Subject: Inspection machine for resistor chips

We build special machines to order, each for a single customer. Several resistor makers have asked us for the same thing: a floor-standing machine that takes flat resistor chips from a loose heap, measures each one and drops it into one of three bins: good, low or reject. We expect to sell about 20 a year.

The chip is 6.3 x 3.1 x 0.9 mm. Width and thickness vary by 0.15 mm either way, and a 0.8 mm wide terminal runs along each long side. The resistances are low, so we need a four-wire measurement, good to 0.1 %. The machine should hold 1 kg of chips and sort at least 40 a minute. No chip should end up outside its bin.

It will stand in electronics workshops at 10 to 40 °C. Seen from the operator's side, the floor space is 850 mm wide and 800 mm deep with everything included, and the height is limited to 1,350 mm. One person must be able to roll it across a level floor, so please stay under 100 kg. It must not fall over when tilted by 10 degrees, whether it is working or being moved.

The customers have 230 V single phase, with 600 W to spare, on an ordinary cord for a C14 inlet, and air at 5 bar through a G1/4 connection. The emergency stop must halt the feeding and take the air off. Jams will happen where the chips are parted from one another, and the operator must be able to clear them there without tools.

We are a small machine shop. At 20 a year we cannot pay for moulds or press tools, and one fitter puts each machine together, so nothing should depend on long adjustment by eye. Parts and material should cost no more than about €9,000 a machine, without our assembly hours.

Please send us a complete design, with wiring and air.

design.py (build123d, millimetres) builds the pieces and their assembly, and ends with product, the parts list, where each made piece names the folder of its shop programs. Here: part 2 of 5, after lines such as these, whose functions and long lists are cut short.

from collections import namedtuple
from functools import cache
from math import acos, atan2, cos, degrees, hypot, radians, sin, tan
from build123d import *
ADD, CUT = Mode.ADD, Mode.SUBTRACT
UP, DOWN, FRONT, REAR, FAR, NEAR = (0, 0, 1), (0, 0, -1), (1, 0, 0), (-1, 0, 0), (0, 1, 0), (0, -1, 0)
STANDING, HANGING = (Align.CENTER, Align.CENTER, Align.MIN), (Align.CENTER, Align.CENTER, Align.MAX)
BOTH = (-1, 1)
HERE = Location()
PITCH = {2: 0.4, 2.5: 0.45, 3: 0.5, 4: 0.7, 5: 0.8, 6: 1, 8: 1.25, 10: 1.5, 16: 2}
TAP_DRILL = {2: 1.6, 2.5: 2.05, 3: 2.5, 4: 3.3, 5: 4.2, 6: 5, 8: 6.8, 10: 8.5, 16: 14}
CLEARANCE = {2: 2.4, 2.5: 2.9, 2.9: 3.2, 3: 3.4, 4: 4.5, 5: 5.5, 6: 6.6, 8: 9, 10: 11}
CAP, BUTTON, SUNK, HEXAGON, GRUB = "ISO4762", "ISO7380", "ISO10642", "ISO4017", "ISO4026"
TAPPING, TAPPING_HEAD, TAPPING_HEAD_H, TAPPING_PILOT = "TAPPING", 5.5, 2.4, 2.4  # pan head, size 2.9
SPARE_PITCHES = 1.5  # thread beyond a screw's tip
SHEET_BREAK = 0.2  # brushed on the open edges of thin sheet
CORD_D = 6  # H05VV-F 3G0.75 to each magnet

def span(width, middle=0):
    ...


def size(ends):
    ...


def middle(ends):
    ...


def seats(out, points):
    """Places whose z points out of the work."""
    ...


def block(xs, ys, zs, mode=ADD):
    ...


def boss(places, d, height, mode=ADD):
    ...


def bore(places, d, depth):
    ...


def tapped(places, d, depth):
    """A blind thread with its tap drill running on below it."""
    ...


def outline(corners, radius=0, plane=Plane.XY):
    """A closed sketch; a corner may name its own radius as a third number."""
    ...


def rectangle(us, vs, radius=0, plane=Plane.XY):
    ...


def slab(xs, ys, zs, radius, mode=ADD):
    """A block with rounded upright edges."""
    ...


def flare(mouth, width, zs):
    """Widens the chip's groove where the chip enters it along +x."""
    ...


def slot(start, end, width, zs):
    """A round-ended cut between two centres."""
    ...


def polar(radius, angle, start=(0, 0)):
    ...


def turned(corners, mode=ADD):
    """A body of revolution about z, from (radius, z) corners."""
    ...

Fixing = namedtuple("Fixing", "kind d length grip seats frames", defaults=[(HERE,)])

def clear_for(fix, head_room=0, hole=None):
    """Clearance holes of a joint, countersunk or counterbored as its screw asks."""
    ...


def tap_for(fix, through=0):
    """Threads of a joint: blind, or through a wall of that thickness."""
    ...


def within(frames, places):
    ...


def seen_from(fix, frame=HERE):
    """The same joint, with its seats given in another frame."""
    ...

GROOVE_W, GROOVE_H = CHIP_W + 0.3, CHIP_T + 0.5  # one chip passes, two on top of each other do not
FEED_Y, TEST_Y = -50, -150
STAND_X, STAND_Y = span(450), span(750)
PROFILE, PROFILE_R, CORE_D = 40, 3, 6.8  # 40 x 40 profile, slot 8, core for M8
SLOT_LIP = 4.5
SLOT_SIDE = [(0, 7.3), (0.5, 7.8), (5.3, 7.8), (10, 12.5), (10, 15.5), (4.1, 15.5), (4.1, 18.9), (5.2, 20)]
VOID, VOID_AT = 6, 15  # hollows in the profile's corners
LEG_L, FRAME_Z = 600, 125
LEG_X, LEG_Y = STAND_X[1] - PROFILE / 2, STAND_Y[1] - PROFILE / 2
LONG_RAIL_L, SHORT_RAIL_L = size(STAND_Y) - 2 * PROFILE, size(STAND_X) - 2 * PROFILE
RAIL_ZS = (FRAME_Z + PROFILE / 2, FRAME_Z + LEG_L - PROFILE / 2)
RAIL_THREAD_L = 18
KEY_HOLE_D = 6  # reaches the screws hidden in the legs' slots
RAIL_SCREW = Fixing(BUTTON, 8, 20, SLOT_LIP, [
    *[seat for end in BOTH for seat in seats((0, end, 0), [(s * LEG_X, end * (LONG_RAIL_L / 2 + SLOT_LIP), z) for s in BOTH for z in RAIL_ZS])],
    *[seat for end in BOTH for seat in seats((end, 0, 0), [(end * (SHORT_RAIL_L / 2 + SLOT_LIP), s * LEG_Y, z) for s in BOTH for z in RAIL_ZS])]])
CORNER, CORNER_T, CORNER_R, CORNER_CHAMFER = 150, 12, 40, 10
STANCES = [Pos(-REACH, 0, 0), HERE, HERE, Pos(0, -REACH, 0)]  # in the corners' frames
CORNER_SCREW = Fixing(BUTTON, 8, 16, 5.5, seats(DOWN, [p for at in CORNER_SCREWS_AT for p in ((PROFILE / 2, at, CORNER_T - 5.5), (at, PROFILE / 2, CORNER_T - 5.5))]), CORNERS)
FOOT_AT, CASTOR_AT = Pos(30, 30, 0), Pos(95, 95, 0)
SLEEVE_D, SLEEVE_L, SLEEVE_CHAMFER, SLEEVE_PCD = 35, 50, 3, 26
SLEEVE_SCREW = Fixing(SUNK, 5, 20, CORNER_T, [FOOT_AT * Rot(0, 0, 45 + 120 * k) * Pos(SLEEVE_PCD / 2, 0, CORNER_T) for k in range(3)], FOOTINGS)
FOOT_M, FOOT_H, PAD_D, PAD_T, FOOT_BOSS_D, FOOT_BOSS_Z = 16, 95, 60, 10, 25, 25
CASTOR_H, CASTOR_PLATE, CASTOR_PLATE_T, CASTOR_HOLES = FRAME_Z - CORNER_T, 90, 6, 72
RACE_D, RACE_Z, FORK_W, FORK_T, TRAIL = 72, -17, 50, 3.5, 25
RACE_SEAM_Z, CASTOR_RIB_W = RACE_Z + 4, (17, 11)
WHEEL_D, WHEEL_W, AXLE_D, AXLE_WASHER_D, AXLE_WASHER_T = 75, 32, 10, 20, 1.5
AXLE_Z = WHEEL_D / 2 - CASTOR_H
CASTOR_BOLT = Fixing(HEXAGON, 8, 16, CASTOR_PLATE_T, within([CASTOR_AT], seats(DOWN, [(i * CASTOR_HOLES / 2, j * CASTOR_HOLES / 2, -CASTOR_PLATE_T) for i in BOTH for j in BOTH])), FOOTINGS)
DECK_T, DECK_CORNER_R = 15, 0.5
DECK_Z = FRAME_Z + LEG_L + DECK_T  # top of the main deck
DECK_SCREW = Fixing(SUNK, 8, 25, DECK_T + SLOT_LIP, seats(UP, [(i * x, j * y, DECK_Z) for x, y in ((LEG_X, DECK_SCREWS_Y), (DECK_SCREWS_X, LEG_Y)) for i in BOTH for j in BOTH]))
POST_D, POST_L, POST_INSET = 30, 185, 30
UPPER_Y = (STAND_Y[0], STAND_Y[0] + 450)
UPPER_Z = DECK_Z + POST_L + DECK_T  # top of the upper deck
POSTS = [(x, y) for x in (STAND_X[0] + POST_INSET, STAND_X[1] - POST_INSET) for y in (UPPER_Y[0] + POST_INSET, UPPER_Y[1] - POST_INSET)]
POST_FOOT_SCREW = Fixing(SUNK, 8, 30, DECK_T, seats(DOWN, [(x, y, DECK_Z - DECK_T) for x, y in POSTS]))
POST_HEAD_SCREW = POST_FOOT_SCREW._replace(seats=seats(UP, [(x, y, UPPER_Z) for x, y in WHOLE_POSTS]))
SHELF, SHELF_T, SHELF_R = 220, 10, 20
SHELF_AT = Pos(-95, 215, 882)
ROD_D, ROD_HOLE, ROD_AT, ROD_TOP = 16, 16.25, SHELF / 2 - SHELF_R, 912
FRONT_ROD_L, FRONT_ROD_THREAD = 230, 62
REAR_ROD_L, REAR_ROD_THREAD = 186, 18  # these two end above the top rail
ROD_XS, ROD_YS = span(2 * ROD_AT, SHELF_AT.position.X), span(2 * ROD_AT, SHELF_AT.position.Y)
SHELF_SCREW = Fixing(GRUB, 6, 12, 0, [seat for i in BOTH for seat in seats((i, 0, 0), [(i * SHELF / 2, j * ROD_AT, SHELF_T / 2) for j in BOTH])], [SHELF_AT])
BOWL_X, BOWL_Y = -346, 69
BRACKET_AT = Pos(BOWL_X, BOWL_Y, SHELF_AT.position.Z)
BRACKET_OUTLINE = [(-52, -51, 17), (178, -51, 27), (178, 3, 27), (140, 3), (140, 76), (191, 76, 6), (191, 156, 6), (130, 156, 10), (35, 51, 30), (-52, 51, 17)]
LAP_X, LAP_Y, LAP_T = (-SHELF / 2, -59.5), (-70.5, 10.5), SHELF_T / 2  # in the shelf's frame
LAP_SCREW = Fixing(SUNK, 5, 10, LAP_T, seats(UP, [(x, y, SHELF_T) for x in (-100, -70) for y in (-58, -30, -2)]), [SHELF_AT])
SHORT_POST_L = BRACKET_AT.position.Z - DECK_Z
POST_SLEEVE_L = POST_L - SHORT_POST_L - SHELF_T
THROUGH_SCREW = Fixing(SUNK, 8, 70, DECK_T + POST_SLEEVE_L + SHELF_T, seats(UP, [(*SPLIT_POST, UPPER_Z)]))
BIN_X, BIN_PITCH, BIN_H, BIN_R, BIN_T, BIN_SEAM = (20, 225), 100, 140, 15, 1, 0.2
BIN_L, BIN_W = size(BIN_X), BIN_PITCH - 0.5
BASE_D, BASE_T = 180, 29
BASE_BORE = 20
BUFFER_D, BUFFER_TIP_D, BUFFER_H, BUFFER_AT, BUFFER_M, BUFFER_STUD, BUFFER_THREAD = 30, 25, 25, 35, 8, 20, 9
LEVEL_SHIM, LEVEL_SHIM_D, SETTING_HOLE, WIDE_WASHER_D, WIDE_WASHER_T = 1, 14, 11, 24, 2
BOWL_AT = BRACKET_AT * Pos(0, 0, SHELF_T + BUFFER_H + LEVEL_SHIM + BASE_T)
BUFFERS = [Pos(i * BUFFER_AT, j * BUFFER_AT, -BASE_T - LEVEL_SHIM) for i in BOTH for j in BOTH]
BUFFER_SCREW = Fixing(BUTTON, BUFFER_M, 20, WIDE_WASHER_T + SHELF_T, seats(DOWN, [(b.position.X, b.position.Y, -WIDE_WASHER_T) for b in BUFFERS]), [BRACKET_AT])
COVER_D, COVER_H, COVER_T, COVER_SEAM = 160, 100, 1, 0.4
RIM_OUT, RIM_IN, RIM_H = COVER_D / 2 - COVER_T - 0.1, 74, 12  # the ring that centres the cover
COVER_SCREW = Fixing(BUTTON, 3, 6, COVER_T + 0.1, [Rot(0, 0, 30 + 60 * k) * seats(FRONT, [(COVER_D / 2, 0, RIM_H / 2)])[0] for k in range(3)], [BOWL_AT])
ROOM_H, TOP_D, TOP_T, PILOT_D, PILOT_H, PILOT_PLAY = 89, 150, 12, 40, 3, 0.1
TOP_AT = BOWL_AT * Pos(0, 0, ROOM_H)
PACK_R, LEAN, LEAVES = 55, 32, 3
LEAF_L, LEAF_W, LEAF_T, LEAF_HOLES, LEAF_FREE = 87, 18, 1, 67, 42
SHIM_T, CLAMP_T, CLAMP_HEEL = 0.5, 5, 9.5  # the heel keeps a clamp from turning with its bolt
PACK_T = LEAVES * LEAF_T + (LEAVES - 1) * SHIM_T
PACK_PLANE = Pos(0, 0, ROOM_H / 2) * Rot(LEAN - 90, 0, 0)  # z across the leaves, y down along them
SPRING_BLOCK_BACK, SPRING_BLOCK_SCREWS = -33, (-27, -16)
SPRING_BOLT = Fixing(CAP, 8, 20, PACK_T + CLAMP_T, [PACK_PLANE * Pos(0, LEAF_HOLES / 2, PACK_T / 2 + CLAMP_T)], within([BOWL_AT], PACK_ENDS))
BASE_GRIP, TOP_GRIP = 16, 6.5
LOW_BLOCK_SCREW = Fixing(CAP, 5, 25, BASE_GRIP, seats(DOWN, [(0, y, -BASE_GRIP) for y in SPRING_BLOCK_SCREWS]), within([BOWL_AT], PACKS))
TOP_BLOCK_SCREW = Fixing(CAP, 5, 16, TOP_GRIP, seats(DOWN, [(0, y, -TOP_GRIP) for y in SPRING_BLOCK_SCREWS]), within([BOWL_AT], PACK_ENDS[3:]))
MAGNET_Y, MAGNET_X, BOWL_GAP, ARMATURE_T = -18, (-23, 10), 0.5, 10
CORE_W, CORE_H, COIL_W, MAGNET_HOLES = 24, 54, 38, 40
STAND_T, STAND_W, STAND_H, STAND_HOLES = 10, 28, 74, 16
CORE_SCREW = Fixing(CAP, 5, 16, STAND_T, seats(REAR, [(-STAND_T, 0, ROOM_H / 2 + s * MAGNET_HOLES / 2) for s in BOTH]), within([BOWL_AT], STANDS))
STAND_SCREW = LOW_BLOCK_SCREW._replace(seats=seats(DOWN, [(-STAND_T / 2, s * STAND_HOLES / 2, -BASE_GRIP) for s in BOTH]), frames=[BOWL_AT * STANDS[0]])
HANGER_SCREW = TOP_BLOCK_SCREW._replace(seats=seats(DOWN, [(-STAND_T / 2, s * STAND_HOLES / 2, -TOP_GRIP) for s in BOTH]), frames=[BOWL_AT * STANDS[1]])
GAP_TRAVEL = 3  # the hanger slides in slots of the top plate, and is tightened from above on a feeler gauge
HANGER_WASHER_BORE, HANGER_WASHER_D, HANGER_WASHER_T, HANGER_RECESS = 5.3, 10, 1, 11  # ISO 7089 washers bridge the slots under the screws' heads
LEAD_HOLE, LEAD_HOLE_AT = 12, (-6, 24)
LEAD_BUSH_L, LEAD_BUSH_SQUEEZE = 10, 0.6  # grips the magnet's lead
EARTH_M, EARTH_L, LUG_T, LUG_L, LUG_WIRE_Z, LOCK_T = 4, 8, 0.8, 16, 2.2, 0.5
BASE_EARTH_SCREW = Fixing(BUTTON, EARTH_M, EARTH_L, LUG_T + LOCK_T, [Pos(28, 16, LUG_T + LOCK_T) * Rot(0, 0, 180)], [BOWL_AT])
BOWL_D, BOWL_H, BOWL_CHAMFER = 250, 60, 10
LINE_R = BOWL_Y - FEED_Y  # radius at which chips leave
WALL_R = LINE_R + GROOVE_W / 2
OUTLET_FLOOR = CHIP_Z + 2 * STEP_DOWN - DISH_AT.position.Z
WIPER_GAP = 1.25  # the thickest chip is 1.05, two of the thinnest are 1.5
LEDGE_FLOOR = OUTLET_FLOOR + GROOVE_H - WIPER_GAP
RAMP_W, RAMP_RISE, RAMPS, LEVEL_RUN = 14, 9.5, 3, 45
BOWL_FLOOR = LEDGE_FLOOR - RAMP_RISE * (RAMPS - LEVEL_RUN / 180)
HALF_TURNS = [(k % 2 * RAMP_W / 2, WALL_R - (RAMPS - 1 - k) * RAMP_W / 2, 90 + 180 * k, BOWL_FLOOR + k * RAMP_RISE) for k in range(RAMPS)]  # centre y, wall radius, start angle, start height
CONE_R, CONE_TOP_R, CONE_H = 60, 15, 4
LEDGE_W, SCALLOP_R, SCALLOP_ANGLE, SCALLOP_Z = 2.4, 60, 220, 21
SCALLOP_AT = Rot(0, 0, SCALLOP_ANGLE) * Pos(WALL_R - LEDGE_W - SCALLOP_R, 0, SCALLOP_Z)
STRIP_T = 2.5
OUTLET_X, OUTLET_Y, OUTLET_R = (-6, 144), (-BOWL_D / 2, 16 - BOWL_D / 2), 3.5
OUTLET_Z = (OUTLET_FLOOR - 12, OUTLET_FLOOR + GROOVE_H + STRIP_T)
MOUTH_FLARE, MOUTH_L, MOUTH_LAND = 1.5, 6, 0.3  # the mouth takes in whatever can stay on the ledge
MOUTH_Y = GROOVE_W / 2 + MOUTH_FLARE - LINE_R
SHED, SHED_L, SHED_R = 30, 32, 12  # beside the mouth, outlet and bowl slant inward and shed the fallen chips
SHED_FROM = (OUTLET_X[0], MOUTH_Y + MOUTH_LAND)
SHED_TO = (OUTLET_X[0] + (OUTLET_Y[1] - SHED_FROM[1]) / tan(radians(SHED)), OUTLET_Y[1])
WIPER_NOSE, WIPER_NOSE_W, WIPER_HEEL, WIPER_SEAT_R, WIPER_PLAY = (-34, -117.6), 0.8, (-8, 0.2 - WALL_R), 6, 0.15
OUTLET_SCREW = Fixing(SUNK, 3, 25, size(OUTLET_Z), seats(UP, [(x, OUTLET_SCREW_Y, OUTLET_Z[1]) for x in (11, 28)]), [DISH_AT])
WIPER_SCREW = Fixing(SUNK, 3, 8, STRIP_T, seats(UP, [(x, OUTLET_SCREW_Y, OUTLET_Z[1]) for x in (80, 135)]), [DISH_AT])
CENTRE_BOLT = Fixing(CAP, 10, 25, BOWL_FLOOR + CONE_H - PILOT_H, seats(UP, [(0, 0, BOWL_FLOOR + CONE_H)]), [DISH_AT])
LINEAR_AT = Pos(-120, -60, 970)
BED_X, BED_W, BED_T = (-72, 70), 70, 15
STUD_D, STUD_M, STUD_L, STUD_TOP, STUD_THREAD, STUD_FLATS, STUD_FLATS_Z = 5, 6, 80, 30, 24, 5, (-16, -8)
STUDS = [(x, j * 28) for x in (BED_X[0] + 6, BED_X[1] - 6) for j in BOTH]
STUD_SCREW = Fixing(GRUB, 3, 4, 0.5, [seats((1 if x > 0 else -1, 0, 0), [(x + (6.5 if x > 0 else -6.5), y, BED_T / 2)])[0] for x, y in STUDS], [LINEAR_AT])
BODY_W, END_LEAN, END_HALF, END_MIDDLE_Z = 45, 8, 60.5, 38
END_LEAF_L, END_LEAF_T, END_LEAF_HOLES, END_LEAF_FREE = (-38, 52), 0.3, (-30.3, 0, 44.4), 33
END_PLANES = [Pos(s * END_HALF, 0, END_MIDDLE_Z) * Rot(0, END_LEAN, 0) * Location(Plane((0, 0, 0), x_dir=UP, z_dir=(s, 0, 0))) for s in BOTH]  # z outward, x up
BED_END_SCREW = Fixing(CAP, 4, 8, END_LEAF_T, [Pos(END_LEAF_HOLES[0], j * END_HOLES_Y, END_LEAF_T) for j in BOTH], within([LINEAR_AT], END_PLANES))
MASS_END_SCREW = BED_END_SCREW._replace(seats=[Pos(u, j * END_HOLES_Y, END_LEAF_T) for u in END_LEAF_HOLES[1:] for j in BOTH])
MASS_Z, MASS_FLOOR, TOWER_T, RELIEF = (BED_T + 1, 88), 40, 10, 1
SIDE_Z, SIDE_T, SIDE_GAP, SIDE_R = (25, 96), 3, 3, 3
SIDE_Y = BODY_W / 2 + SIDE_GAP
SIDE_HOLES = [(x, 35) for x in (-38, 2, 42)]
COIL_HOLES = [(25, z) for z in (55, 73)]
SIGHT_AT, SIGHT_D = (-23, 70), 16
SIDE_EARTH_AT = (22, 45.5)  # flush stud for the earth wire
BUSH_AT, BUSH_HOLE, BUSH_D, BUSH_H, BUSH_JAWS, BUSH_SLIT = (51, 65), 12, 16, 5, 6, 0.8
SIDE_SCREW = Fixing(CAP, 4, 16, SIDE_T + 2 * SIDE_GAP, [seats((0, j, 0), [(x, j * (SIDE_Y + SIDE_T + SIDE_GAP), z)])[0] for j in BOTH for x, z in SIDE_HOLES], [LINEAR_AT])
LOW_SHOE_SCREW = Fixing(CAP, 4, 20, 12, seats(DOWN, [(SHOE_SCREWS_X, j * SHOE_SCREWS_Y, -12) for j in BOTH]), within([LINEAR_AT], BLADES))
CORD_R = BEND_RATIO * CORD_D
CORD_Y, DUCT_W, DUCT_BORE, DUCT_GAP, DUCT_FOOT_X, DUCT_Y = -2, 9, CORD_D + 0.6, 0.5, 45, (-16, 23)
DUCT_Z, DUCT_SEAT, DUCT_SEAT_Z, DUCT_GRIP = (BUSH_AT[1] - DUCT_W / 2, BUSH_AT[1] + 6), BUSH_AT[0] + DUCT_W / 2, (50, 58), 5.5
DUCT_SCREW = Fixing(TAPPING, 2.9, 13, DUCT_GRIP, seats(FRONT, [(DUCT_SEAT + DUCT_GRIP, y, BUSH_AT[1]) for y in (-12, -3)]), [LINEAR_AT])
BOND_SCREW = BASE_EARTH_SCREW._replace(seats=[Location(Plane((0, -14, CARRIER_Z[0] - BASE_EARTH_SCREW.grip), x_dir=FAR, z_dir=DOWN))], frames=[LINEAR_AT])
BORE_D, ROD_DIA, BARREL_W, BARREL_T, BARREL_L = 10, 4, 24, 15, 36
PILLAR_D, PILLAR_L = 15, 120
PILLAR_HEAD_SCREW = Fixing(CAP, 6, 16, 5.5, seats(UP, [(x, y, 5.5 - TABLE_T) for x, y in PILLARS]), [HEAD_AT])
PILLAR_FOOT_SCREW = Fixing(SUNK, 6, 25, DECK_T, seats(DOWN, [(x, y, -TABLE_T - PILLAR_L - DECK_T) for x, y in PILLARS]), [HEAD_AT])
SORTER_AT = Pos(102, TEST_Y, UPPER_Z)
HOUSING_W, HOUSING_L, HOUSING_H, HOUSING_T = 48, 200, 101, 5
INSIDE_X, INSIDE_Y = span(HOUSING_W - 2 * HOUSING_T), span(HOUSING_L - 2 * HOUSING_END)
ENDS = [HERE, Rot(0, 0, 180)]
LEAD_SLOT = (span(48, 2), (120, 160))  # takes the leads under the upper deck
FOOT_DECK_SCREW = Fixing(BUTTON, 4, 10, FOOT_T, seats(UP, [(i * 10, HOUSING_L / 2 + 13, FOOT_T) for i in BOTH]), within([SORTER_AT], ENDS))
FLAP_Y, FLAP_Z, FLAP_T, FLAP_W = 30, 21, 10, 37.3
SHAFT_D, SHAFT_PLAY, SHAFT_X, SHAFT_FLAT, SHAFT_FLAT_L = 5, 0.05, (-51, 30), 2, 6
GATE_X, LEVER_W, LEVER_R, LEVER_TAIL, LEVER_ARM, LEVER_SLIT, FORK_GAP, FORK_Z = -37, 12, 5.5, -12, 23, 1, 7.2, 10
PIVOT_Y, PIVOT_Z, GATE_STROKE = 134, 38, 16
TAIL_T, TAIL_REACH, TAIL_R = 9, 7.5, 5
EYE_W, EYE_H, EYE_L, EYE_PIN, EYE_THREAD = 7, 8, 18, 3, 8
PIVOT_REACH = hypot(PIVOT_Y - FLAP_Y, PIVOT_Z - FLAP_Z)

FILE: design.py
GATE_SHUT = hypot(PIVOT_Y - FLAP_Y, PIVOT_Z - FLAP_Z - LEVER_ARM)  # eye to eye with the flap upright
FLAP_SWING = degrees(acos((PIVOT_REACH ** 2 + LEVER_ARM ** 2 - (GATE_SHUT + GATE_STROKE) ** 2) / (2 * PIVOT_REACH * LEVER_ARM)) - atan2(PIVOT_Y - FLAP_Y, PIVOT_Z - FLAP_Z))
GATES = [(-1, FLAP_SWING, GATE_STROKE), (1, 0, 0)]  # side, tilt, and how far the rod is out
FLAPS = [SORTER_AT * Pos(0, side * FLAP_Y, FLAP_Z) * Rot(side * tilt, 0, 0) for side, tilt, _ in GATES]
FLAP_BLADES = [flap * end for flap, end in zip(FLAPS, ENDS)]  # their -y faces outward
FLAP_SHAFTS = [flap * Rot(turn, 0, 0) for flap, turn in zip(FLAPS, (0, 180))]
LEVERS = [flap * Pos(GATE_X, 0, 0) * end for flap, end in zip(FLAPS, ENDS)]
GATE_PINS = [(lever * Pos(0, 0, LEVER_ARM)).position for lever in LEVERS]
GATE_PIVOTS = [(SORTER_AT * Pos(GATE_X, side * PIVOT_Y, PIVOT_Z)).position for side, _, _ in GATES]
GATE_WAYS = [(pin - pivot).normalized() for pin, pivot in zip(GATE_PINS, GATE_PIVOTS)]
GATE_TAIL = BARREL_L + GATE_STROKE + TAIL_T + TAIL_REACH  # from the cylinder's face to its pivot
GATE_BARRELS = [Location(Plane(pivot + way * GATE_TAIL, x_dir=way.cross(Vector(-side, 0, 0)), z_dir=way)) for (side, _, _), pivot, way in zip(GATES, GATE_PIVOTS, GATE_WAYS)]
GATE_RODS = [barrel * Pos(0, 0, out) for barrel, (_, _, out) in zip(GATE_BARRELS, GATES)]
EYE_Z = GATE_SHUT - GATE_TAIL - EYE_L
LEVER_SCREW = Fixing(CAP, 3, 10, 4 + LEVER_SLIT / 2, seats(NEAR, [(0, -4, -7.5)]), LEVERS)  # draws the slit tail onto the shaft
FLAT_SCREW = Fixing(GRUB, 3, LEVER_W // 2 - SHAFT_FLAT, 0, seats(NEAR, [(0, -LEVER_W / 2, 0)]), LEVERS)  # keys the lever to the shaft's flat
# Each lever's head lands on one polyurethane buffer between them, in line with its cylinder, whose 39 N squeeze it by 0.4.
# The buffer takes the flap's 15 mJ within 2.3 degrees, 2 mm at the blade's edge
LEVER_NOSE = (Pos(0, -FLAP_Y, FLAP_Z) * Rot(-FLAP_SWING, 0, 0) * Pos(0, LEVER_W / 2 - LEVER_R, LEVER_ARM + LEVER_W / 2 - LEVER_R)).position
STOP_AT = seats(REAR, [(-HOUSING_W / 2, 0, round(LEVER_NOSE.Z, 1))])[0]
STOP_D, STOP_L, STOP_FLANGE, STOP_FLANGE_T, PAD_SQUEEZE = 12, 20, 14.5, 1.5, 0.4
STOP_PAD_D = round(2 * (PAD_SQUEEZE - LEVER_NOSE.Y - LEVER_R))
STOP_SCREW = Fixing(CAP, 5, 20, 15, [Pos(0, 0, 15)], [SORTER_AT * STOP_AT])
ARMS = [SORTER_AT * Pos(0, 0, PIVOT_Z) * Rot(turn, 0, 0) for turn in (180, 0)]
ARM_X, ARM_H, ARM_FOOT_X, ARM_FOOT_T = (-29, -15), 15, 5, 8
ARM_SCREW = Fixing(CAP, 4, 10, 3, seats(FAR, [(x, HOUSING_L / 2 + 3, 0) for x in (-9.5, 0)]), ARMS)
PIVOT_D, PIVOT_L, PIVOT_M, PIVOT_THREAD = 5, 16, 4, 8
PIVOT_SEAT = seats(REAR, [(ARM_X[0], PIVOT_Y, 0)])
BUSH_OD, BUSH_L, BUSH_FLANGE, BUSH_FLANGE_T, BUSH_PRESS = 7, 5, 11, 1, 0.04
BUSHES = [seats((i, 0, 0), [(i * HOUSING_W / 2, j * FLAP_Y, FLAP_Z)])[0] for i in BOTH for j in BOTH]

# ---------------------------------------------------------------- console; its frame is the inner rear corner on the deck
CONSOLE_D, CONSOLE_W, CONSOLE_H, CONSOLE_FRONT, CONSOLE_TOP = 160, 280, 350, 250, 20
CONSOLE_AT = Pos(STAND_X[1] - CONSOLE_D, STAND_Y[1] - CONSOLE_W, DECK_Z)
SHEET, SHEET_R, LIP, FLOOR_LIP, LIP_MARGIN = 1.5, 1.5, 18, 22, 24
SLOPE_ANGLE = degrees(atan2(CONSOLE_H - CONSOLE_FRONT, CONSOLE_D - CONSOLE_TOP))
PANEL = Pos(CONSOLE_TOP, 0, CONSOLE_H) * Rot(0, SLOPE_ANGLE, 0)  # on the slope: x down it, z out of it
LIP_YS = (10, CONSOLE_W - 10)
HOOD_SCREW = Fixing(BUTTON, 3, 6, SHEET, [*seats(FRONT, [(CONSOLE_D, y, z) for y in LIP_YS for z in (45, 205)]), *[PANEL * Pos(x, y, 0) for y in LIP_YS for x in (35, 135)]], [CONSOLE_AT])
CLINCH_HOLE, CLINCH_D, CLINCH_H, CLINCH_SHANK = {3: 4.2, 4: 5.4}, {3: 6.3, 4: 7.9}, {3: 1.5, 4: 2}, 0.9  # self-clinching nuts
CONSOLE_SCREW = Fixing(BUTTON, 6, 12, SHEET, seats(UP, [(x, y, SHEET) for x in (30, 128) for y in (12, CONSOLE_W - 12)]), [CONSOLE_AT])
SCREEN_AT, SCREEN, SCREEN_CUT, BEZEL_T, SCREEN_DEPTH = PANEL * Pos(86, 160, 0), (146, 200), (138, 192), 5, 30  # 7 inch panel cut-out
BUTTONS = [PANEL * Pos(x, 36, 0) for x in (52, 122)]
BUTTON_D, BUTTON_H, BUTTON_M, BUTTON_HOLE, BUTTON_DEPTH = 30, 15, 22, 22.3, 37  # 22 mm panel hole
BACK_X, BACK_T, BACK_Y, BACK_H, BACK_FOOT = 8, 2, (24, CONSOLE_W - 24), 272, 142
BACK_FACE = BACK_X + BACK_T
BACK_SCREW = Fixing(BUTTON, 5, 12, BACK_T, seats(UP, [(x, y, BACK_T) for x in (104, 124) for y in (134, 160)]), [CONSOLE_AT])
CATCH = 0.6  # of the parts that snap in
DIN_W, DIN_H, DIN_T, DIN_BASE = 35, 7.5, 1, 27  # top-hat rail, IEC 60715
DIN_RAILS = [((26, 254), 68), ((110, 254), 218)]
DIN_SCREW = Fixing(BUTTON, 4, 6, DIN_T, seats(FRONT, [(BACK_FACE + DIN_T, y, z) for ys, z in DIN_RAILS for y in (ys[0] + 12, ys[1] - 12)]), [CONSOLE_AT])
Module = namedtuple("Module", "rail y width height depth")
RELAY, BOWL_CONTROL, LINEAR_CONTROL = Module(0, 40, 22.5, 96, 76), Module(0, 76, 45, 96, 72), Module(0, 123, 45, 96, 72)
BREAKER, SUPPLY, EARTH_BLOCK = Module(0, 166, 36, 84, 68), Module(0, 206, 40, 90, 72), Module(0, 240, 24, 56, 44)
PLC, METER, AMPLIFIER = Module(1, 156, 90, 90, 60), Module(1, 221, 36, 90, 60), Module(1, 247, 10, 66, 38)
SHOULDER, TERMINAL_IN, TERMINAL_PITCH = 14, 8, 7
BOARD_L, BOARD_W, BOARD_T, BOARD_R, BOARD_INSET, STANDOFF_H = 76, 64, 1.6, 2, 4.5, 8
BOARD_AT = Location(Plane((BACK_FACE + STANDOFF_H, 74, 162), x_dir=DOWN, z_dir=FRONT))
BOARD_HOLES = [(i * (BOARD_L / 2 - BOARD_INSET), j * (BOARD_W / 2 - BOARD_INSET)) for i in BOTH for j in BOTH]
BOARD_SCREW = Fixing(BUTTON, 3, 6, BOARD_T, [Pos(x, y, BOARD_T) for x, y in BOARD_HOLES], [CONSOLE_AT * BOARD_AT])
SWITCH_PLUGS = [(-24.5 + 7 * k, -26) for k in range(8)]
VALVE_PLUG, PLC_PLUG, POWER_PLUG = (-14, 26), (0, -15), (20, 26)
# All air stays outside the console: the valves hang on its inner side, behind the sorter, and only their plug reaches in
MANIFOLD_X, MANIFOLD_Z, MANIFOLD_T, VALVE_X, VALVE_H, VALVE_PITCH, VALVES = (13, 69), (202, 277), 14, (13, 61), 18, 10, 7
VALVE_ZS = [middle(MANIFOLD_Z) + (k - (VALVES - 1) / 2) * VALVE_PITCH for k in range(VALVES)]
OUTLET_XS, OUTLET_FACE, PUFF_OUTLET = span(14, middle(VALVE_X)), -MANIFOLD_T - VALVE_H - 2, 8
MANIFOLD_PORT = seats(DOWN, [(MANIFOLD_X[1] - 6, -MANIFOLD_T / 2, MANIFOLD_Z[0] - 6)])[0]
MANIFOLD_PLUG_X, MANIFOLD_PLUG_Z, MANIFOLD_PLUG_L = (31, 43), (207, 227), 16
MANIFOLD_SCREW = Fixing(BUTTON, 4, 8, SHEET, seats(FAR, [(x, SHEET, middle(MANIFOLD_Z)) for x in span(40, middle(MANIFOLD_X))]), [CONSOLE_AT])
ENTRY_AT, ENTRY, ENTRY_PITCH = Location(Plane((37, 0, 174), x_dir=FRONT, z_dir=NEAR)), (48, 24), 6
ENTRY_HOLES = [(i * ENTRY_PITCH, j * ENTRY_PITCH) for j in (0, 1, -1) for i in range(-3, 4)]
CORD_GRIPS = seats(REAR, [(0, y, 124) for y in (215, 235)])
CORD_HOLE = 10
INLET_AT = Pos(91, 205, 0) * Rot(180, 0, 0)
INLET_CUT, INLET_FLANGE, INLET_T, INLET_DEPTH, INLET_LUGS = (27.5, 47.5), (31, 51.5), 3, 24, 40  # C14 inlet with a fuse, and a latch for the cord's plug
MAIN_SWITCH_AT = Location(Plane((CONSOLE_D, 235, 180), x_dir=UP, z_dir=FRONT))  # in the console's front
MAIN_SWITCH_CUT, MAIN_SWITCH_DEPTH = (30, 22), 22  # panel cut-out of a two-pole rocker
INLET_SCREW = Fixing(SUNK, 3, 8, INLET_T, [INLET_AT * Pos(i * INLET_LUGS / 2, 0, INLET_T) for i in BOTH], [CONSOLE_AT])
SMALL_BACK_NUTS = [*[BOARD_AT * Pos(x, y, -STANDOFF_H) for x, y in BOARD_HOLES], *within(INLET_SCREW.seats, [Pos(0, 0, -INLET_T)])]
LARGE_BACK_NUTS = within(DIN_SCREW.seats, [Pos(0, 0, -DIN_T)])
# The air unit stands on the main deck between bins and console, with its gauge and bowl toward the third bin; supply and drain pass through the deck
AIR_UNIT_AT, AIR_UNIT, AIR_BOWL_Z, AIR_BODY_Z, AIR_UNIT_H, AIR_BRACKET_T = Pos(146, POSTS[3][1], DECK_Z), 30, 30, (80, 110), 135, 2
AIR_UNIT_SCREW = Fixing(BUTTON, 4, 10, AIR_BRACKET_T, seats(UP, [(-56, j * 8, AIR_BRACKET_T) for j in BOTH]), [AIR_UNIT_AT])
AIR_IN_X, AIR_OUT_X, DRAIN_HOLE = 21, (CONSOLE_AT * MANIFOLD_PORT).position.X - AIR_UNIT_AT.position.X, 8
AIR_INLET_AT, AIR_INLET_M, AIR_INLET_L = AIR_UNIT_AT * Pos(AIR_IN_X, 0, -DECK_T), 16, 20
EARTH_STUDS = [seats(FAR, [(100, 0, 60)])[0], seats(REAR, [(CONSOLE_D, 200, 120)])[0]]
SIDE_EARTH_STUDS = [LINEAR_AT * Location(Plane((SIDE_EARTH_AT[0], j * (SIDE_Y + SIDE_T), SIDE_EARTH_AT[1]), x_dir=REAR, z_dir=(0, -j, 0))) for j in BOTH]
LUG_SEATS = [*within(within([CONSOLE_AT], EARTH_STUDS), [Pos(0, 0, SHEET)]), *within(SIDE_EARTH_STUDS, [Pos(0, 0, SIDE_T)]),
             *[fix.frames[0] * fix.seats[0] * Pos(0, 0, -fix.grip) for fix in (BASE_EARTH_SCREW, BOND_SCREW)]]


# ================================================================ stand and decks
def profile_section():
    with BuildSketch() as section:
        RectangleRounded(PROFILE, PROFILE, PROFILE_R)
        with PolarLocations(0, 4):
            Polygon(*SLOT_SIDE, *[(-x, y) for x, y in SLOT_SIDE[:0:-1]], align=None, mode=CUT)
        with GridLocations(2 * VOID_AT, 2 * VOID_AT, 2, 2):
            RectangleRounded(VOID, VOID, 1, mode=CUT)
        Circle(CORE_D / 2, mode=CUT)
    return section.sketch


def make_leg():
    with BuildPart() as leg:
        extrude(profile_section(), amount=LEG_L)
        for way in (FRONT, FAR):
            bore(seats(way, [Vector(way) * PROFILE / 2 + (0, 0, z - FRAME_Z) for z in RAIL_ZS]), KEY_HOLE_D, PROFILE)
    return leg.part


def frame_rail(length):
    with BuildPart() as rail:
        extrude(profile_section(), amount=length / 2, both=True)
        for end in BOTH:
            bore(seats((0, 0, end), [(0, 0, end * length / 2)]), RAIL_SCREW.d, RAIL_THREAD_L)
    return rail.part


def make_long_rail():
    return frame_rail(LONG_RAIL_L)


def make_short_rail():
    return frame_rail(SHORT_RAIL_L)


def make_slot_nut():  # slot 8, M8; its shoulders lie on z = 0
    side = [(3.9, 1.2), (3.9, 0), (6.75, 0), (6.75, -4), (4.35, -6.4)]
    with BuildPart() as nut:
        extrude(outline(side + [(-y, z) for y, z in side[::-1]], plane=Plane.YZ.offset(-8)), amount=22)
        with Locations((11.65, 0, -5.95)):
            Sphere(1.75)  # sprung ball
        Hole(DECK_SCREW.d / 2)
    return nut.part


def slot_nut_places():
    """A nut under the lips of the rail for each screw of the deck and the corner plates."""
    places = []
    for fix, depth in ((DECK_SCREW, DECK_SCREW.grip), (CORNER_SCREW, CORNER_SCREW.grip + SLOT_LIP)):
        for seat in within(fix.frames, fix.seats):
            plane = Plane(seat * Pos(0, 0, -depth))
            along = FAR if abs(abs(plane.origin.X) - LEG_X) < 1 else FRONT
            places.append(Location(Plane(plane.origin, x_dir=along, z_dir=plane.z_dir)))
    return places


def corner_plate(stance):
    """A plate under a corner of the stand, which reaches out to its foot and castor."""
    near, far = CORNER - CORNER_CHAMFER, CORNER
    x, y = stance.position.X, stance.position.Y
    with BuildPart() as plate:
        extrude(outline([(x, y, CORNER_R), (near, y), (far, y + CORNER_CHAMFER), (far, near), (near, far), (x + CORNER_CHAMFER, far), (x, near)]), amount=CORNER_T)
        clear_for(CORNER_SCREW, CORNER_T)
        clear_for(SLEEVE_SCREW._replace(seats=within([stance], SLEEVE_SCREW.seats)))
        tap_for(CASTOR_BOLT._replace(seats=within([stance], CASTOR_BOLT.seats)), through=CORNER_T)
    return plate.part


def make_corner_plate():
    return corner_plate(HERE)


def make_near_outrigger():
    return corner_plate(STANCES[0])


def make_far_outrigger():
    return corner_plate(STANCES[3])


def make_foot_sleeve():
    r = SLEEVE_D / 2
    with BuildPart() as sleeve:
        turned([(FOOT_M / 2, 0), (r, 0), (r, SLEEVE_CHAMFER - SLEEVE_L), (r - SLEEVE_CHAMFER, -SLEEVE_L), (FOOT_M / 2, -SLEEVE_L)])
        tap_for(SLEEVE_SCREW._replace(seats=within([FOOT_AT.inverse()], SLEEVE_SCREW.seats)))
    return sleeve.part


def make_levelling_foot():
    with BuildPart() as foot:
        turned([(0, 0), (PAD_D / 2, 0), (PAD_D / 2, PAD_T, 0.5), (FOOT_BOSS_D / 2, PAD_T), (FOOT_BOSS_D / 2, FOOT_BOSS_Z - 2), (FOOT_BOSS_D / 2 - 2, FOOT_BOSS_Z),
                (FOOT_M / 2, FOOT_BOSS_Z), (FOOT_M / 2, FOOT_H), (0, FOOT_H)])
    return foot.part


def make_castor_plate():
    with BuildPart() as plate:
        slab(span(CASTOR_PLATE), span(CASTOR_PLATE), (-CASTOR_PLATE_T, 0), 4)
        turned([(0, -CASTOR_PLATE_T), (RACE_D / 2, -CASTOR_PLATE_T), (RACE_D / 2, RACE_SEAM_Z + 0.5), (RACE_D / 2 - 0.5, RACE_SEAM_Z), (0, RACE_SEAM_Z)])
        rib = [(CASTOR_RIB_W[0] / 2, -CASTOR_PLATE_T), (CASTOR_RIB_W[1] / 2, RACE_SEAM_Z + 1)]
        for plane in (Plane.XZ, Plane.YZ):
            extrude(outline(rib + [(-u, z) for u, z in rib[::-1]], plane=plane), amount=CASTOR_PLATE / 2 - 1, both=True)
        with GridLocations(CASTOR_HOLES, CASTOR_HOLES, 2, 2):
            Hole(CLEARANCE[CASTOR_BOLT.d] / 2)
    return plate.part


def make_castor_fork():
    half, eye, roof = FORK_W / 2, 11, RACE_Z - 3
    with BuildPart() as fork:
        for wall, top, mode in ((0, RACE_Z, ADD), (FORK_T, roof, CUT)):
            r = half - wall
            extrude(outline([(-r, -r, r - 0.01), (TRAIL + eye, -r), (TRAIL + eye, r), (-r, r, r - 0.01)], plane=Plane.XY.offset(top)), amount=AXLE_Z - eye - top, mode=mode)
        with BuildSketch(Plane.XZ):  # the legs sweep back to the axle
            with BuildLine():
                Polyline((-half, -36), (-half, RACE_Z), (half, RACE_Z), (half, -56))
                ThreePointArc((half, -56), (half + 3, -63), (TRAIL + 8, AXLE_Z + 7))
                ThreePointArc((TRAIL + 8, AXLE_Z + 7), (TRAIL + 8, AXLE_Z - 7), (TRAIL - 3, AXLE_Z - 10))
                ThreePointArc((TRAIL - 3, AXLE_Z - 10), (-7, -71), (-17, -48))
                ThreePointArc((-17, -48), (-20, -40), (-half, -36))
            make_face()
        extrude(amount=half, both=True, mode=Mode.INTERSECT)
        turned([(0, RACE_Z), (RACE_D / 2, RACE_Z), (RACE_D / 2, RACE_SEAM_Z), (0, RACE_SEAM_Z)])
        with BuildSketch(Plane.XZ):
            with Locations((TRAIL, AXLE_Z)):
                Circle(AXLE_D / 2)
        extrude(amount=half + 10, both=True)
        for side in BOTH:
            boss(seats((0, side, 0), [(TRAIL, side * half, AXLE_Z)]), AXLE_WASHER_D, AXLE_WASHER_T)
            with BuildSketch(Plane.XZ.offset(side * (half + AXLE_WASHER_T))):
                with Locations((TRAIL, AXLE_Z)):
                    RegularPolygon(8.5, 6)
            extrude(amount=side * 6)
    return fork.part


def make_castor_wheel():  # about its own z
    r, w, hub = WHEEL_D / 2, WHEEL_W / 2, FORK_W / 2 - FORK_T - 0.2
    side = [(AXLE_D / 2 + 0.05, hub), (9, hub), (9, w - 3), (17, w - 3), (19, w), (r - 1, w, 2)]
    with BuildPart() as wheel:
        turned([*side, (r + 0.15, 0, 100), *[(c[0], -c[1], *c[2:]) for c in side[::-1]]])
    return wheel.part


def make_main_deck():
    at = Pos(0, 0, DECK_Z)
    with BuildPart() as deck:
        slab(STAND_X, STAND_Y, (-DECK_T, 0), DECK_CORNER_R)
        for fix in (DECK_SCREW, POST_FOOT_SCREW):
            clear_for(seen_from(fix, at))
        for fix in (CONSOLE_SCREW, BACK_SCREW, AIR_UNIT_SCREW):
            tap_for(seen_from(fix, at), through=DECK_T)
        bore([(x, y, 0) for x in ROD_XS for y in ROD_YS], ROD_D, DECK_T)
        inlet, air, drain = (CONSOLE_AT * INLET_AT).position, AIR_INLET_AT.position, AIR_UNIT_AT.position
        slab(span(INLET_LUGS + 14, inlet.X), span(INLET_FLANGE[1] + 10, inlet.Y), (-DECK_T, 0), 8, CUT)  # mains plug
        bore([(air.X, air.Y, 0)], AIR_INLET_M, DECK_T)
        bore([(drain.X, drain.Y, 0)], DRAIN_HOLE, DECK_T)
    return deck.part


def make_upper_deck():
    at = Pos(0, middle(UPPER_Y), UPPER_Z)
    with BuildPart() as deck:
        slab(STAND_X, span(size(UPPER_Y)), (-DECK_T, 0), POST_INSET)
        for fix in (POST_HEAD_SCREW, THROUGH_SCREW, PILLAR_FOOT_SCREW):
            clear_for(seen_from(fix, at))
        tap_for(seen_from(FOOT_DECK_SCREW, at), through=DECK_T)
        bore([(LINEAR_AT.position.X + x, LINEAR_AT.position.Y + y - middle(UPPER_Y), 0) for x, y in STUDS], STUD_M, DECK_T)
        slab(span(size(INSIDE_X) + 2, SORTER_AT.position.X), span(size(INSIDE_Y) + 2, TEST_Y - middle(UPPER_Y)), (-DECK_T, 0), 3, CUT)
        extrude(rectangle(*LEAD_SLOT, 5, Plane(at.inverse() * SORTER_AT)), amount=-DECK_T, mode=CUT)
    return deck.part


def post(d, length, fix, engaged):
    with BuildPart() as post:
        Cylinder(d / 2, length, align=STANDING)
        chamfer(post.edges().filter_by(GeomType.CIRCLE), 0.5)
        tapped([*seats(DOWN, [(0, 0, 0)]), *seats(UP, [(0, 0, length)])], fix.d, engaged + SPARE_PITCHES * PITCH[fix.d])
    return post.part


def make_deck_post():
    return post(POST_D, POST_L, POST_FOOT_SCREW, POST_FOOT_SCREW.length - POST_FOOT_SCREW.grip)


def make_short_deck_post():
    return post(POST_D, SHORT_POST_L, POST_FOOT_SCREW, POST_FOOT_SCREW.length - POST_FOOT_SCREW.grip)


def make_post_sleeve():
    with BuildPart() as sleeve:
        Cylinder(POST_D / 2, POST_SLEEVE_L, align=STANDING)
        chamfer(sleeve.edges().filter_by(GeomType.CIRCLE), 0.5)
        Hole(CLEARANCE[THROUGH_SCREW.d] / 2)
    return sleeve.part


def make_table_pillar():
    return post(PILLAR_D, PILLAR_L, PILLAR_HEAD_SCREW, PILLAR_HEAD_SCREW.length - PILLAR_HEAD_SCREW.grip)


def threaded_rod(d, length):  # hangs from z = 0, threaded at its lower end
    with BuildPart() as rod:
        Cylinder(d / 2, length, align=HANGING)
        chamfer(rod.edges().filter_by(GeomType.CIRCLE).sort_by(Axis.Z)[-1], d / 16)
        chamfer(rod.edges().filter_by(GeomType.CIRCLE).sort_by(Axis.Z)[0], 0.7 * PITCH[d])
    return rod.part


def make_front_shelf_rod():
    return threaded_rod(ROD_D, FRONT_ROD_L)


def make_rear_shelf_rod():
    return threaded_rod(ROD_D, REAR_ROD_L)


def make_shelf():
    with BuildPart() as shelf:
        slab(span(SHELF), span(SHELF), (0, SHELF_T), SHELF_R)
        with GridLocations(2 * ROD_AT, 2 * ROD_AT, 2, 2):
            Hole(ROD_HOLE / 2)
        slab((LAP_X[0] - 10, LAP_X[1]), LAP_Y, (LAP_T, SHELF_T), 6, CUT)
        tap_for(LAP_SCREW, through=LAP_T)
        tap_for(SHELF_SCREW, through=SHELF_R)
    return shelf.part


def make_bowl_bracket():
    step = SHELF_AT.position.X + LAP_X[0] - BOWL_X - 1
    with BuildPart() as bracket:
        extrude(outline(BRACKET_OUTLINE), amount=SHELF_T)
        block((step, step + 60), (40, 170), (0, LAP_T), CUT)
        bore(seen_from(THROUGH_SCREW, BRACKET_AT).seats, SETTING_HOLE, THROUGH_SCREW.length)
        clear_for(seen_from(LAP_SCREW, BRACKET_AT))
        clear_for(BUFFER_SCREW, hole=SETTING_HOLE)
    return bracket.part

def make_bin_wall(edge_break=SHEET_BREAK):
    with BuildPart() as wall:
        slab(span(BIN_L), span(BIN_W), (0, BIN_H), BIN_R)
        slab(span(BIN_L - 2 * BIN_T), span(BIN_W - 2 * BIN_T), (0, BIN_H), BIN_R - BIN_T, CUT)
        if edge_break:
            levels = wall.edges().group_by(Axis.Z)
            chamfer(levels[0] + levels[-1], edge_break)
        block((0, BIN_L), span(BIN_SEAM), (0, BIN_H), CUT)  # welded seam
    return wall.part


def make_bin_floor():
    with BuildPart() as floor:
        slab(span(BIN_L - 2 * BIN_T - 0.2), span(BIN_W - 2 * BIN_T - 0.2), (0, BIN_T), BIN_R - BIN_T)
    return floor.part


# ================================================================ bowl feeder
def make_rubber_buffer():
    with BuildPart() as buffer:
        turned([(0, BUFFER_STUD), (BUFFER_M / 2, BUFFER_STUD), (BUFFER_M / 2, 0), (BUFFER_D / 2, 0), (BUFFER_D / 2, -5), (BUFFER_D / 2 - 0.5, -5), (BUFFER_TIP_D / 2, -BUFFER_H), (0, -BUFFER_H)])
        bore(seats(DOWN, [(0, 0, -BUFFER_H)]), BUFFER_M, BUFFER_THREAD)
    return buffer.part


def make_bowl_base():
    r = BASE_D / 2
    with BuildPart() as base:
        turned([(BASE_BORE / 2, -BASE_T), (r - 0.5, -BASE_T), (r, 0.5 - BASE_T), (r, -0.5), (r - 0.5, 0), (RIM_OUT, 0), (RIM_OUT, RIM_H - 1), (RIM_OUT - 1, RIM_H), (RIM_IN, RIM_H), (RIM_IN, 0), (BASE_BORE / 2, 0)])
        for fix in (LOW_BLOCK_SCREW, STAND_SCREW):
            clear_for(seen_from(fix, BOWL_AT), BASE_T)
        tap_for(COVER_SCREW, through=RIM_OUT - RIM_IN + 0.5)
        for d, depth in ((BUFFER_M, BUFFER_STUD + 2), (TAP_DRILL[BUFFER_M], BASE_T + LEVEL_SHIM)):
            boss(BUFFERS, d, depth, CUT)
        bore([LEAD_HOLE_AT], LEAD_HOLE, BASE_T)
        tap_for(BASE_EARTH_SCREW)
    return base.part


def make_lead_bush():  # its collar seats on z = 0
    r, collar = (LEAD_HOLE + LEAD_BUSH_SQUEEZE) / 2, LEAD_HOLE / 2 + 2
    with BuildPart() as bush:
        turned([(CORD_D / 2, 2), (collar, 2), (collar, 0), (r, 0), (r, 2 - LEAD_BUSH_L), (r - 1, -LEAD_BUSH_L), (CORD_D / 2, -LEAD_BUSH_L)])
    return bush.part


def make_drive_cover():
    with BuildPart() as cover:
        Cylinder(COVER_D / 2, COVER_H, align=STANDING)
        Hole(COVER_D / 2 - COVER_T)
        chamfer(cover.edges().filter_by(GeomType.CIRCLE), SHEET_BREAK)
        block((-COVER_D, 0), span(COVER_SEAM), (0, COVER_H), CUT)  # welded seam
        clear_for(COVER_SCREW)
    return cover.part


def top_plate_blank():  # its underside is z = 0
    r, pilot, top = TOP_D / 2, (PILOT_D - PILOT_PLAY) / 2, TOP_T + PILOT_H
    with BuildPart() as plate:
        turned([(CENTRE_BOLT.d / 2, 0), (r - 0.5, 0), (r, 0.5), (r, TOP_T - 0.5), (r - 0.5, TOP_T), (pilot, TOP_T), (pilot, top - 0.5), (pilot - 0.5, top), (CENTRE_BOLT.d / 2, top)])
        clear_for(seen_from(TOP_BLOCK_SCREW, TOP_AT), TOP_T)
    return plate.part


def make_top_plate():
    with BuildPart() as plate:
        add(top_plate_blank())
        for seat in seen_from(HANGER_SCREW, TOP_AT).seats:
            ends = [(x, seat.position.Y) for x in span(GAP_TRAVEL, seat.position.X)]
            slot(*ends, CLEARANCE[HANGER_SCREW.d], (0, TOP_T))
            slot(*ends, HANGER_RECESS, (TOP_GRIP - HANGER_WASHER_T, TOP_T))
    return plate.part


def make_spring_block():
    top = (PACK_PLANE * Pos(0, LEAF_FREE / 2, -PACK_T / 2)).position
    toe = top.Y + top.Z * tan(radians(LEAN))
    with BuildPart() as seat:
        extrude(outline([(toe, 0), (top.Y, top.Z), (-10, top.Z), (SPRING_BLOCK_BACK, 18), (SPRING_BLOCK_BACK, 0)], plane=Plane.YZ), amount=LEAF_W / 2, both=True)
        tap_for(SPRING_BOLT)
        tap_for(TOP_BLOCK_SCREW)
    return seat.part


def make_bowl_leaf():
    with BuildPart() as leaf:
        slab(span(LEAF_W), span(LEAF_L), (0, LEAF_T), 1)
        with GridLocations(0, LEAF_HOLES, 1, 2):
            Hole(CLEARANCE[SPRING_BOLT.d] / 2)
    return leaf.part


def leaf_pad(t, heel=0):  # about the bolt
    with BuildPart() as pad:
        slab(span(LEAF_W), ((LEAF_FREE - LEAF_HOLES) / 2, (LEAF_L - LEAF_HOLES) / 2 + heel), (0, t), 1)
        Hole(CLEARANCE[SPRING_BOLT.d] / 2)
    return pad.part


def make_leaf_spacer():
    return leaf_pad(SHIM_T)


def make_leaf_clamp():
    return leaf_pad(CLAMP_T, CLAMP_HEEL)


def make_magnet_stand():
    with BuildPart() as stand:
        block((-STAND_T, 0), span(STAND_W), (0, STAND_H))
        clear_for(CORE_SCREW)
        tap_for(HANGER_SCREW)
    return stand.part


def make_bowl_magnet():  # E core with its potted coil, in the stand's frame
    length, z = size(MAGNET_X), ROOM_H / 2
    with BuildPart() as magnet:
        block((0, length), span(CORE_W), span(CORE_H, z))
        for side in BOTH:
            block((length - 2, length), span(CORE_W), span(9, z + side * 13.5), CUT)
        extrude(rectangle(span(COIL_W), span(35, z), 5, Plane.YZ.offset(9)), amount=length - 11)
        bore([seat * Pos(0, 0, -STAND_T) for seat in CORE_SCREW.seats], CORE_SCREW.d, 8)
    return magnet.part


def make_bowl_armature():
    with BuildPart() as armature:
        block((0, ARMATURE_T), span(CORE_W), span(CORE_H, ROOM_H / 2))
        bore([seat * Pos(0, 0, -STAND_T) for seat in CORE_SCREW.seats], CORE_SCREW.d, 8)
    return armature.part


def ramp_room(wall):
    """The room above half a turn of track that starts at z = 0 on +x."""
    over = 10  # degrees swept beyond each end
    with BuildPart() as room:
        with BuildLine():
            Helix(2 * RAMP_RISE, RAMP_RISE * (1 + over / 90), wall, center=(0, 0, 0))
        sweep(rectangle((wall - RAMP_W - 6, wall + 3), (0, BOWL_H), plane=Plane.XZ), is_frenet=True)
    with BuildPart() as half:
        add(Pos(0, 0, -RAMP_RISE * over / 180) * Rot(0, 0, -over) * room.part)
        revolve(rectangle((wall - RAMP_W - 3, wall), (-1, BOWL_H - 5), plane=Plane.XZ), Axis.Z, 180, mode=Mode.INTERSECT)
    return half.part


def bowl_blank():
    """The bowl as it leaves the lathe."""
    r, pilot = BOWL_D / 2, PILOT_D / 2
    with BuildPart() as blank:
        turned([(0, PILOT_H + 0.5), (pilot, PILOT_H + 0.5), (pilot, 0.5), (pilot + 0.5, 0), (r - BOWL_CHAMFER, 0), (r, BOWL_CHAMFER), (r, BOWL_H - 0.5), (r - 0.5, BOWL_H), (0, BOWL_H)])
        Hole(CLEARANCE[CENTRE_BOLT.d] / 2)
    return blank.part


def drop_outline():
    """The drop beside the ledge, from the scallop to the slant at the mouth."""
    edge = WALL_R - LEDGE_W
    with BuildSketch(Plane.XY.offset(SCALLOP_Z)) as drop:
        Polygon((0, 0), polar(BOWL_D, SCALLOP_ANGLE), polar(-SHED_L, SHED, SHED_FROM), polar(SHED_L, SHED, SHED_FROM), align=None)
        Circle(edge, mode=Mode.INTERSECT)
        fillet(drop.vertices().sort_by_distance(SHED_FROM)[0], SHED_R)
    return drop.sketch


def bowl_with_well():
    """The bowl with its well, cone, ledge and wiper seat, before the track is cut."""
    back = (Vector(WIPER_HEEL) - Vector(WIPER_NOSE)).normalized()
    inward = Vector(UP).cross(back) * (WIPER_SEAT_R - WIPER_PLAY)
    with BuildPart() as bowl:
        add(bowl_blank())
        boss([(0, 0, LEDGE_FLOOR)], 2 * WALL_R, BOWL_H, CUT)
        slot(Vector(WIPER_NOSE) + inward, Vector(WIPER_HEEL) + inward, 2 * WIPER_SEAT_R, (LEDGE_FLOOR + WIPER_GAP, BOWL_H))
        for y, wall, start, _ in HALF_TURNS[:2]:
            with Locations(Pos(0, y, BOWL_FLOOR) * Rot(0, 0, start)):
                Cylinder(wall - RAMP_W, BOWL_H, arc_size=180, align=(Align.CENTER, Align.MIN, Align.MIN), mode=CUT)
        boss([SCALLOP_AT], 2 * SCALLOP_R, BOWL_H, CUT)
        extrude(drop_outline(), amount=BOWL_H, dir=UP, mode=CUT)
        turned([(0, BOWL_FLOOR), (CONE_R, BOWL_FLOOR), (CONE_TOP_R, BOWL_FLOOR + CONE_H), (0, BOWL_FLOOR + CONE_H)])
        Hole(CLEARANCE[CENTRE_BOLT.d] / 2)
    return bowl.part


def bowl_with_track():
    with BuildPart() as bowl:
        add(bowl_with_well())
        for y, wall, start, z in HALF_TURNS:
            add(Pos(0, y, z) * Rot(0, 0, start) * ramp_room(wall), mode=CUT)
    return bowl.part


def make_bowl():
    with BuildPart() as bowl:
        add(bowl_with_track())
        extrude(rectangle((OUTLET_X[0] - 0.05, BOWL_D / 2), (OUTLET_Z[0], OUTLET_Z[1] + 0.2), OUTLET_R - 0.5, Plane.XZ.offset(-OUTLET_Y[1])), amount=size(OUTLET_Y) + 1, mode=CUT)
        tap_for(OUTLET_SCREW)
    return bowl.part


def make_bowl_outlet():
    (x0, x1), (z0, z1) = OUTLET_X, OUTLET_Z
    with BuildPart() as outlet:
        extrude(outline([(x0, z0, OUTLET_R), (x1, z0), (x1, z1), (x0, z1, OUTLET_R)], plane=Plane.XZ.offset(-OUTLET_Y[1])), amount=size(OUTLET_Y))
        block(OUTLET_X, (-WALL_R, OUTLET_Y[1]), (OUTLET_FLOOR + GROOVE_H, z1), CUT)
        block(OUTLET_X, span(GROOVE_W, -LINE_R), (OUTLET_FLOOR, z1), CUT)
        flare((x0, -LINE_R), GROOVE_W, (OUTLET_FLOOR, z1))
        mouth = [(x0, -LINE_R), (x0 + MOUTH_L, MOUTH_Y - MOUTH_FLARE), (x0, MOUTH_Y)]
        extrude(outline(mouth, plane=Plane.XY.offset(OUTLET_FLOOR)), amount=size(OUTLET_Z), mode=CUT)
        extrude(outline([SHED_FROM, SHED_TO, (x0, OUTLET_Y[1])], plane=Plane.XY.offset(z0)), amount=size(OUTLET_Z), mode=CUT)
        bore(OUTLET_SCREW.seats, CLEARANCE[OUTLET_SCREW.d], size(OUTLET_Z))
        tap_for(WIPER_SCREW)
    return outlet.part


def make_wiper_strip():
    (x, y), end = WIPER_NOSE, OUTLET_X[1]
    with BuildPart() as strip:
        extrude(outline([WIPER_NOSE, WIPER_HEEL, (end, WIPER_HEEL[1]), (end, OUTLET_Y[1]), SHED_TO, SHED_FROM, (x, y + WIPER_NOSE_W)], plane=Plane.XY.offset(OUTLET_Z[1])), amount=-STRIP_T)
        for fix in (OUTLET_SCREW, WIPER_SCREW):
            clear_for(fix)
    return strip.part


# ================================================================ linear feeder
def leaning(x, z):
    """The point at height z on the line that leans like the feeder's ends and passes x at the middle screws."""
    return (x + (z - END_MIDDLE_Z) * tan(radians(END_LEAN)), z)


def feeder_stud_blank():  # its shoulder is z = 0
    pin, r, foot, tip = STUD_D / 2, STUD_M / 2, STUD_TOP - STUD_L, 0.7 * PITCH[STUD_M]
    with BuildPart() as stud:
        turned([(0, foot), (r - tip, foot), (r, foot + tip), (r, 0), (pin, 0), (pin, STUD_TOP - 0.5), (pin - 0.5, STUD_TOP), (0, STUD_TOP)])
    return stud.part


def make_feeder_stud():
    with BuildPart() as stud:
        add(feeder_stud_blank())
        for side in BOTH:  # spanner flats
            block(span(STUD_M), span(2, side * (STUD_FLATS / 2 + 1)), STUD_FLATS_Z, CUT)
    return stud.part


def linear_base_blank():
    with BuildPart() as blank:
        block(BED_X, span(BED_W), (0, BED_T))
        bore([(x, y, BED_T) for x, y in STUDS], STUD_D + 0.1, BED_T)
    return blank.part


def make_linear_base():
    with BuildPart() as base:
        add(linear_base_blank())
        for seat in END_PLANES:  # seats for the end leaves
            extrude(rectangle(span(BODY_W + 3.4), (0, 30), 1.6, Plane(seat * Location(Plane.YZ))), amount=-2 * END_MIDDLE_Z, mode=CUT)
        tap_for(STUD_SCREW, through=6)
        tap_for(seen_from(BED_END_SCREW, LINEAR_AT))
    return base.part


def make_end_leaf():
    with BuildPart() as leaf:
        slab(END_LEAF_L, span(BODY_W), (0, END_LEAF_T), 1)
        for fix in (BED_END_SCREW, MASS_END_SCREW):
            clear_for(fix)
    return leaf.part


def make_counter_mass():
    (low, top), free = MASS_Z, END_LEAF_FREE
    half = lambda s: [leaning(s * (END_HALF - RELIEF), low), (*leaning(s * (END_HALF - RELIEF), free - 4), 5), leaning(s * END_HALF, free), leaning(s * END_HALF, top),
                      leaning(s * (END_HALF - TOWER_T), top), (*leaning(s * (END_HALF - TOWER_T), MASS_FLOOR), 4.2)]
    with BuildPart() as mass:
        extrude(outline(half(1) + half(-1)[::-1], plane=Plane.XZ), amount=BODY_W / 2, both=True)
        foot = leaning(END_HALF - TOWER_T, DUCT_SEAT_Z[0])  # upright seat of the cord guide
        extrude(outline([foot, (DUCT_SEAT, DUCT_SEAT_Z[1], 4.2), (DUCT_SEAT, top), (foot[0], top)], plane=Plane.XZ), amount=BODY_W / 2, both=True, mode=CUT)
        clear_for(DUCT_SCREW, TOWER_T)
        ends = seen_from(MASS_END_SCREW, LINEAR_AT)
        tap_for(ends._replace(seats=[seat for seat in ends.seats if seat.position.Z < MASS_FLOOR]))
        tap_for(ends._replace(seats=[seat for seat in ends.seats if seat.position.Z > MASS_FLOOR]), through=TOWER_T)
        tap_for(SIDE_SCREW)
        clear_for(seen_from(LOW_SHOE_SCREW, LINEAR_AT), MASS_FLOOR)
    return mass.part


def side_plate(with_bush):  # flat: y is up
    with BuildPart() as plate:
        extrude(outline([leaning(s * END_HALF, z) for s, z in ((-1, SIDE_Z[0]), (1, SIDE_Z[0]), (1, SIDE_Z[1]), (-1, SIDE_Z[1]))], SIDE_R), amount=SIDE_T)
        with Locations(*SIDE_HOLES, *COIL_HOLES):
            Hole(CLEARANCE[SIDE_SCREW.d] / 2)
        with Locations(SIGHT_AT):
            Hole(SIGHT_D / 2)
        with Locations(SIDE_EARTH_AT):
            Hole(EARTH_M / 2)
        if with_bush:
            with Locations(BUSH_AT):
                Hole(BUSH_HOLE / 2)
    return plate.part


def make_near_side_plate():
    return side_plate(False)


def make_far_side_plate():
    return side_plate(True)


def cord_grip(hole, head_d, head_h, wall):
    with BuildPart() as grip:
        turned([(CORD_D / 2, head_h), (head_d / 2 - 1, head_h), (head_d / 2, head_h - 1), (head_d / 2, 0), (hole / 2, 0), (hole / 2, -wall), (hole / 2 + 0.5, -wall), (hole / 2 - 0.5, -wall - 2), (CORD_D / 2, -wall - 2)])
    return grip.part


def make_feeder_cord_grip():
    with BuildPart() as grip:
        add(cord_grip(BUSH_HOLE, BUSH_D, BUSH_H, SIDE_T))
        with Locations((0, 0, BUSH_H)), PolarLocations(0, BUSH_JAWS):  # slits part the jaws
            Box(BUSH_HOLE / 2, BUSH_SLIT, BUSH_H - 2, align=(Align.MIN, Align.CENTER, Align.MAX), mode=CUT)
    return grip.part


def teardrop(d, plane):
    """A lying hole that is printed without support."""
    with BuildSketch(plane) as sketch:
        Circle(d / 2)
        Rectangle(d / 2, d / 2, rotation=45, align=Align.MIN)
    return sketch.sketch


def make_cord_guide():
    x, y, z = BUSH_AT[0] - CORD_R, CORD_Y + CORD_R, BUSH_AT[1]
    bend = Axis((x, y, 0), UP)
    with BuildPart() as guide:
        revolve(rectangle(span(DUCT_W, CORD_Y), DUCT_Z, plane=Plane.YZ.offset(x)), bend, 90)
        block(span(DUCT_W, BUSH_AT[0]), (y, DUCT_Y[1]), DUCT_Z)
        extrude(outline([(DUCT_FOOT_X, DUCT_Y[0], 2), (DUCT_SEAT, DUCT_Y[0]), (DUCT_SEAT, y), (BUSH_AT[0], y), (DUCT_FOOT_X, 0)], plane=Plane.XY.offset(DUCT_Z[0])), amount=size(DUCT_Z))
        revolve(teardrop(DUCT_BORE, Plane((x, CORD_Y, z), x_dir=FAR, z_dir=FRONT)), bend, 90, mode=CUT)
        extrude(teardrop(DUCT_BORE, Plane((BUSH_AT[0], y, z), x_dir=REAR, z_dir=FAR)), amount=DUCT_W, mode=CUT)
        block((x, x + DUCT_GAP), DUCT_Y, DUCT_Z, CUT)
        bore(within(DUCT_SCREW.seats, [Pos(0, 0, -DUCT_GRIP)]), TAPPING_PILOT, DUCT_SCREW.length - DUCT_GRIP + 1)
    return guide.part
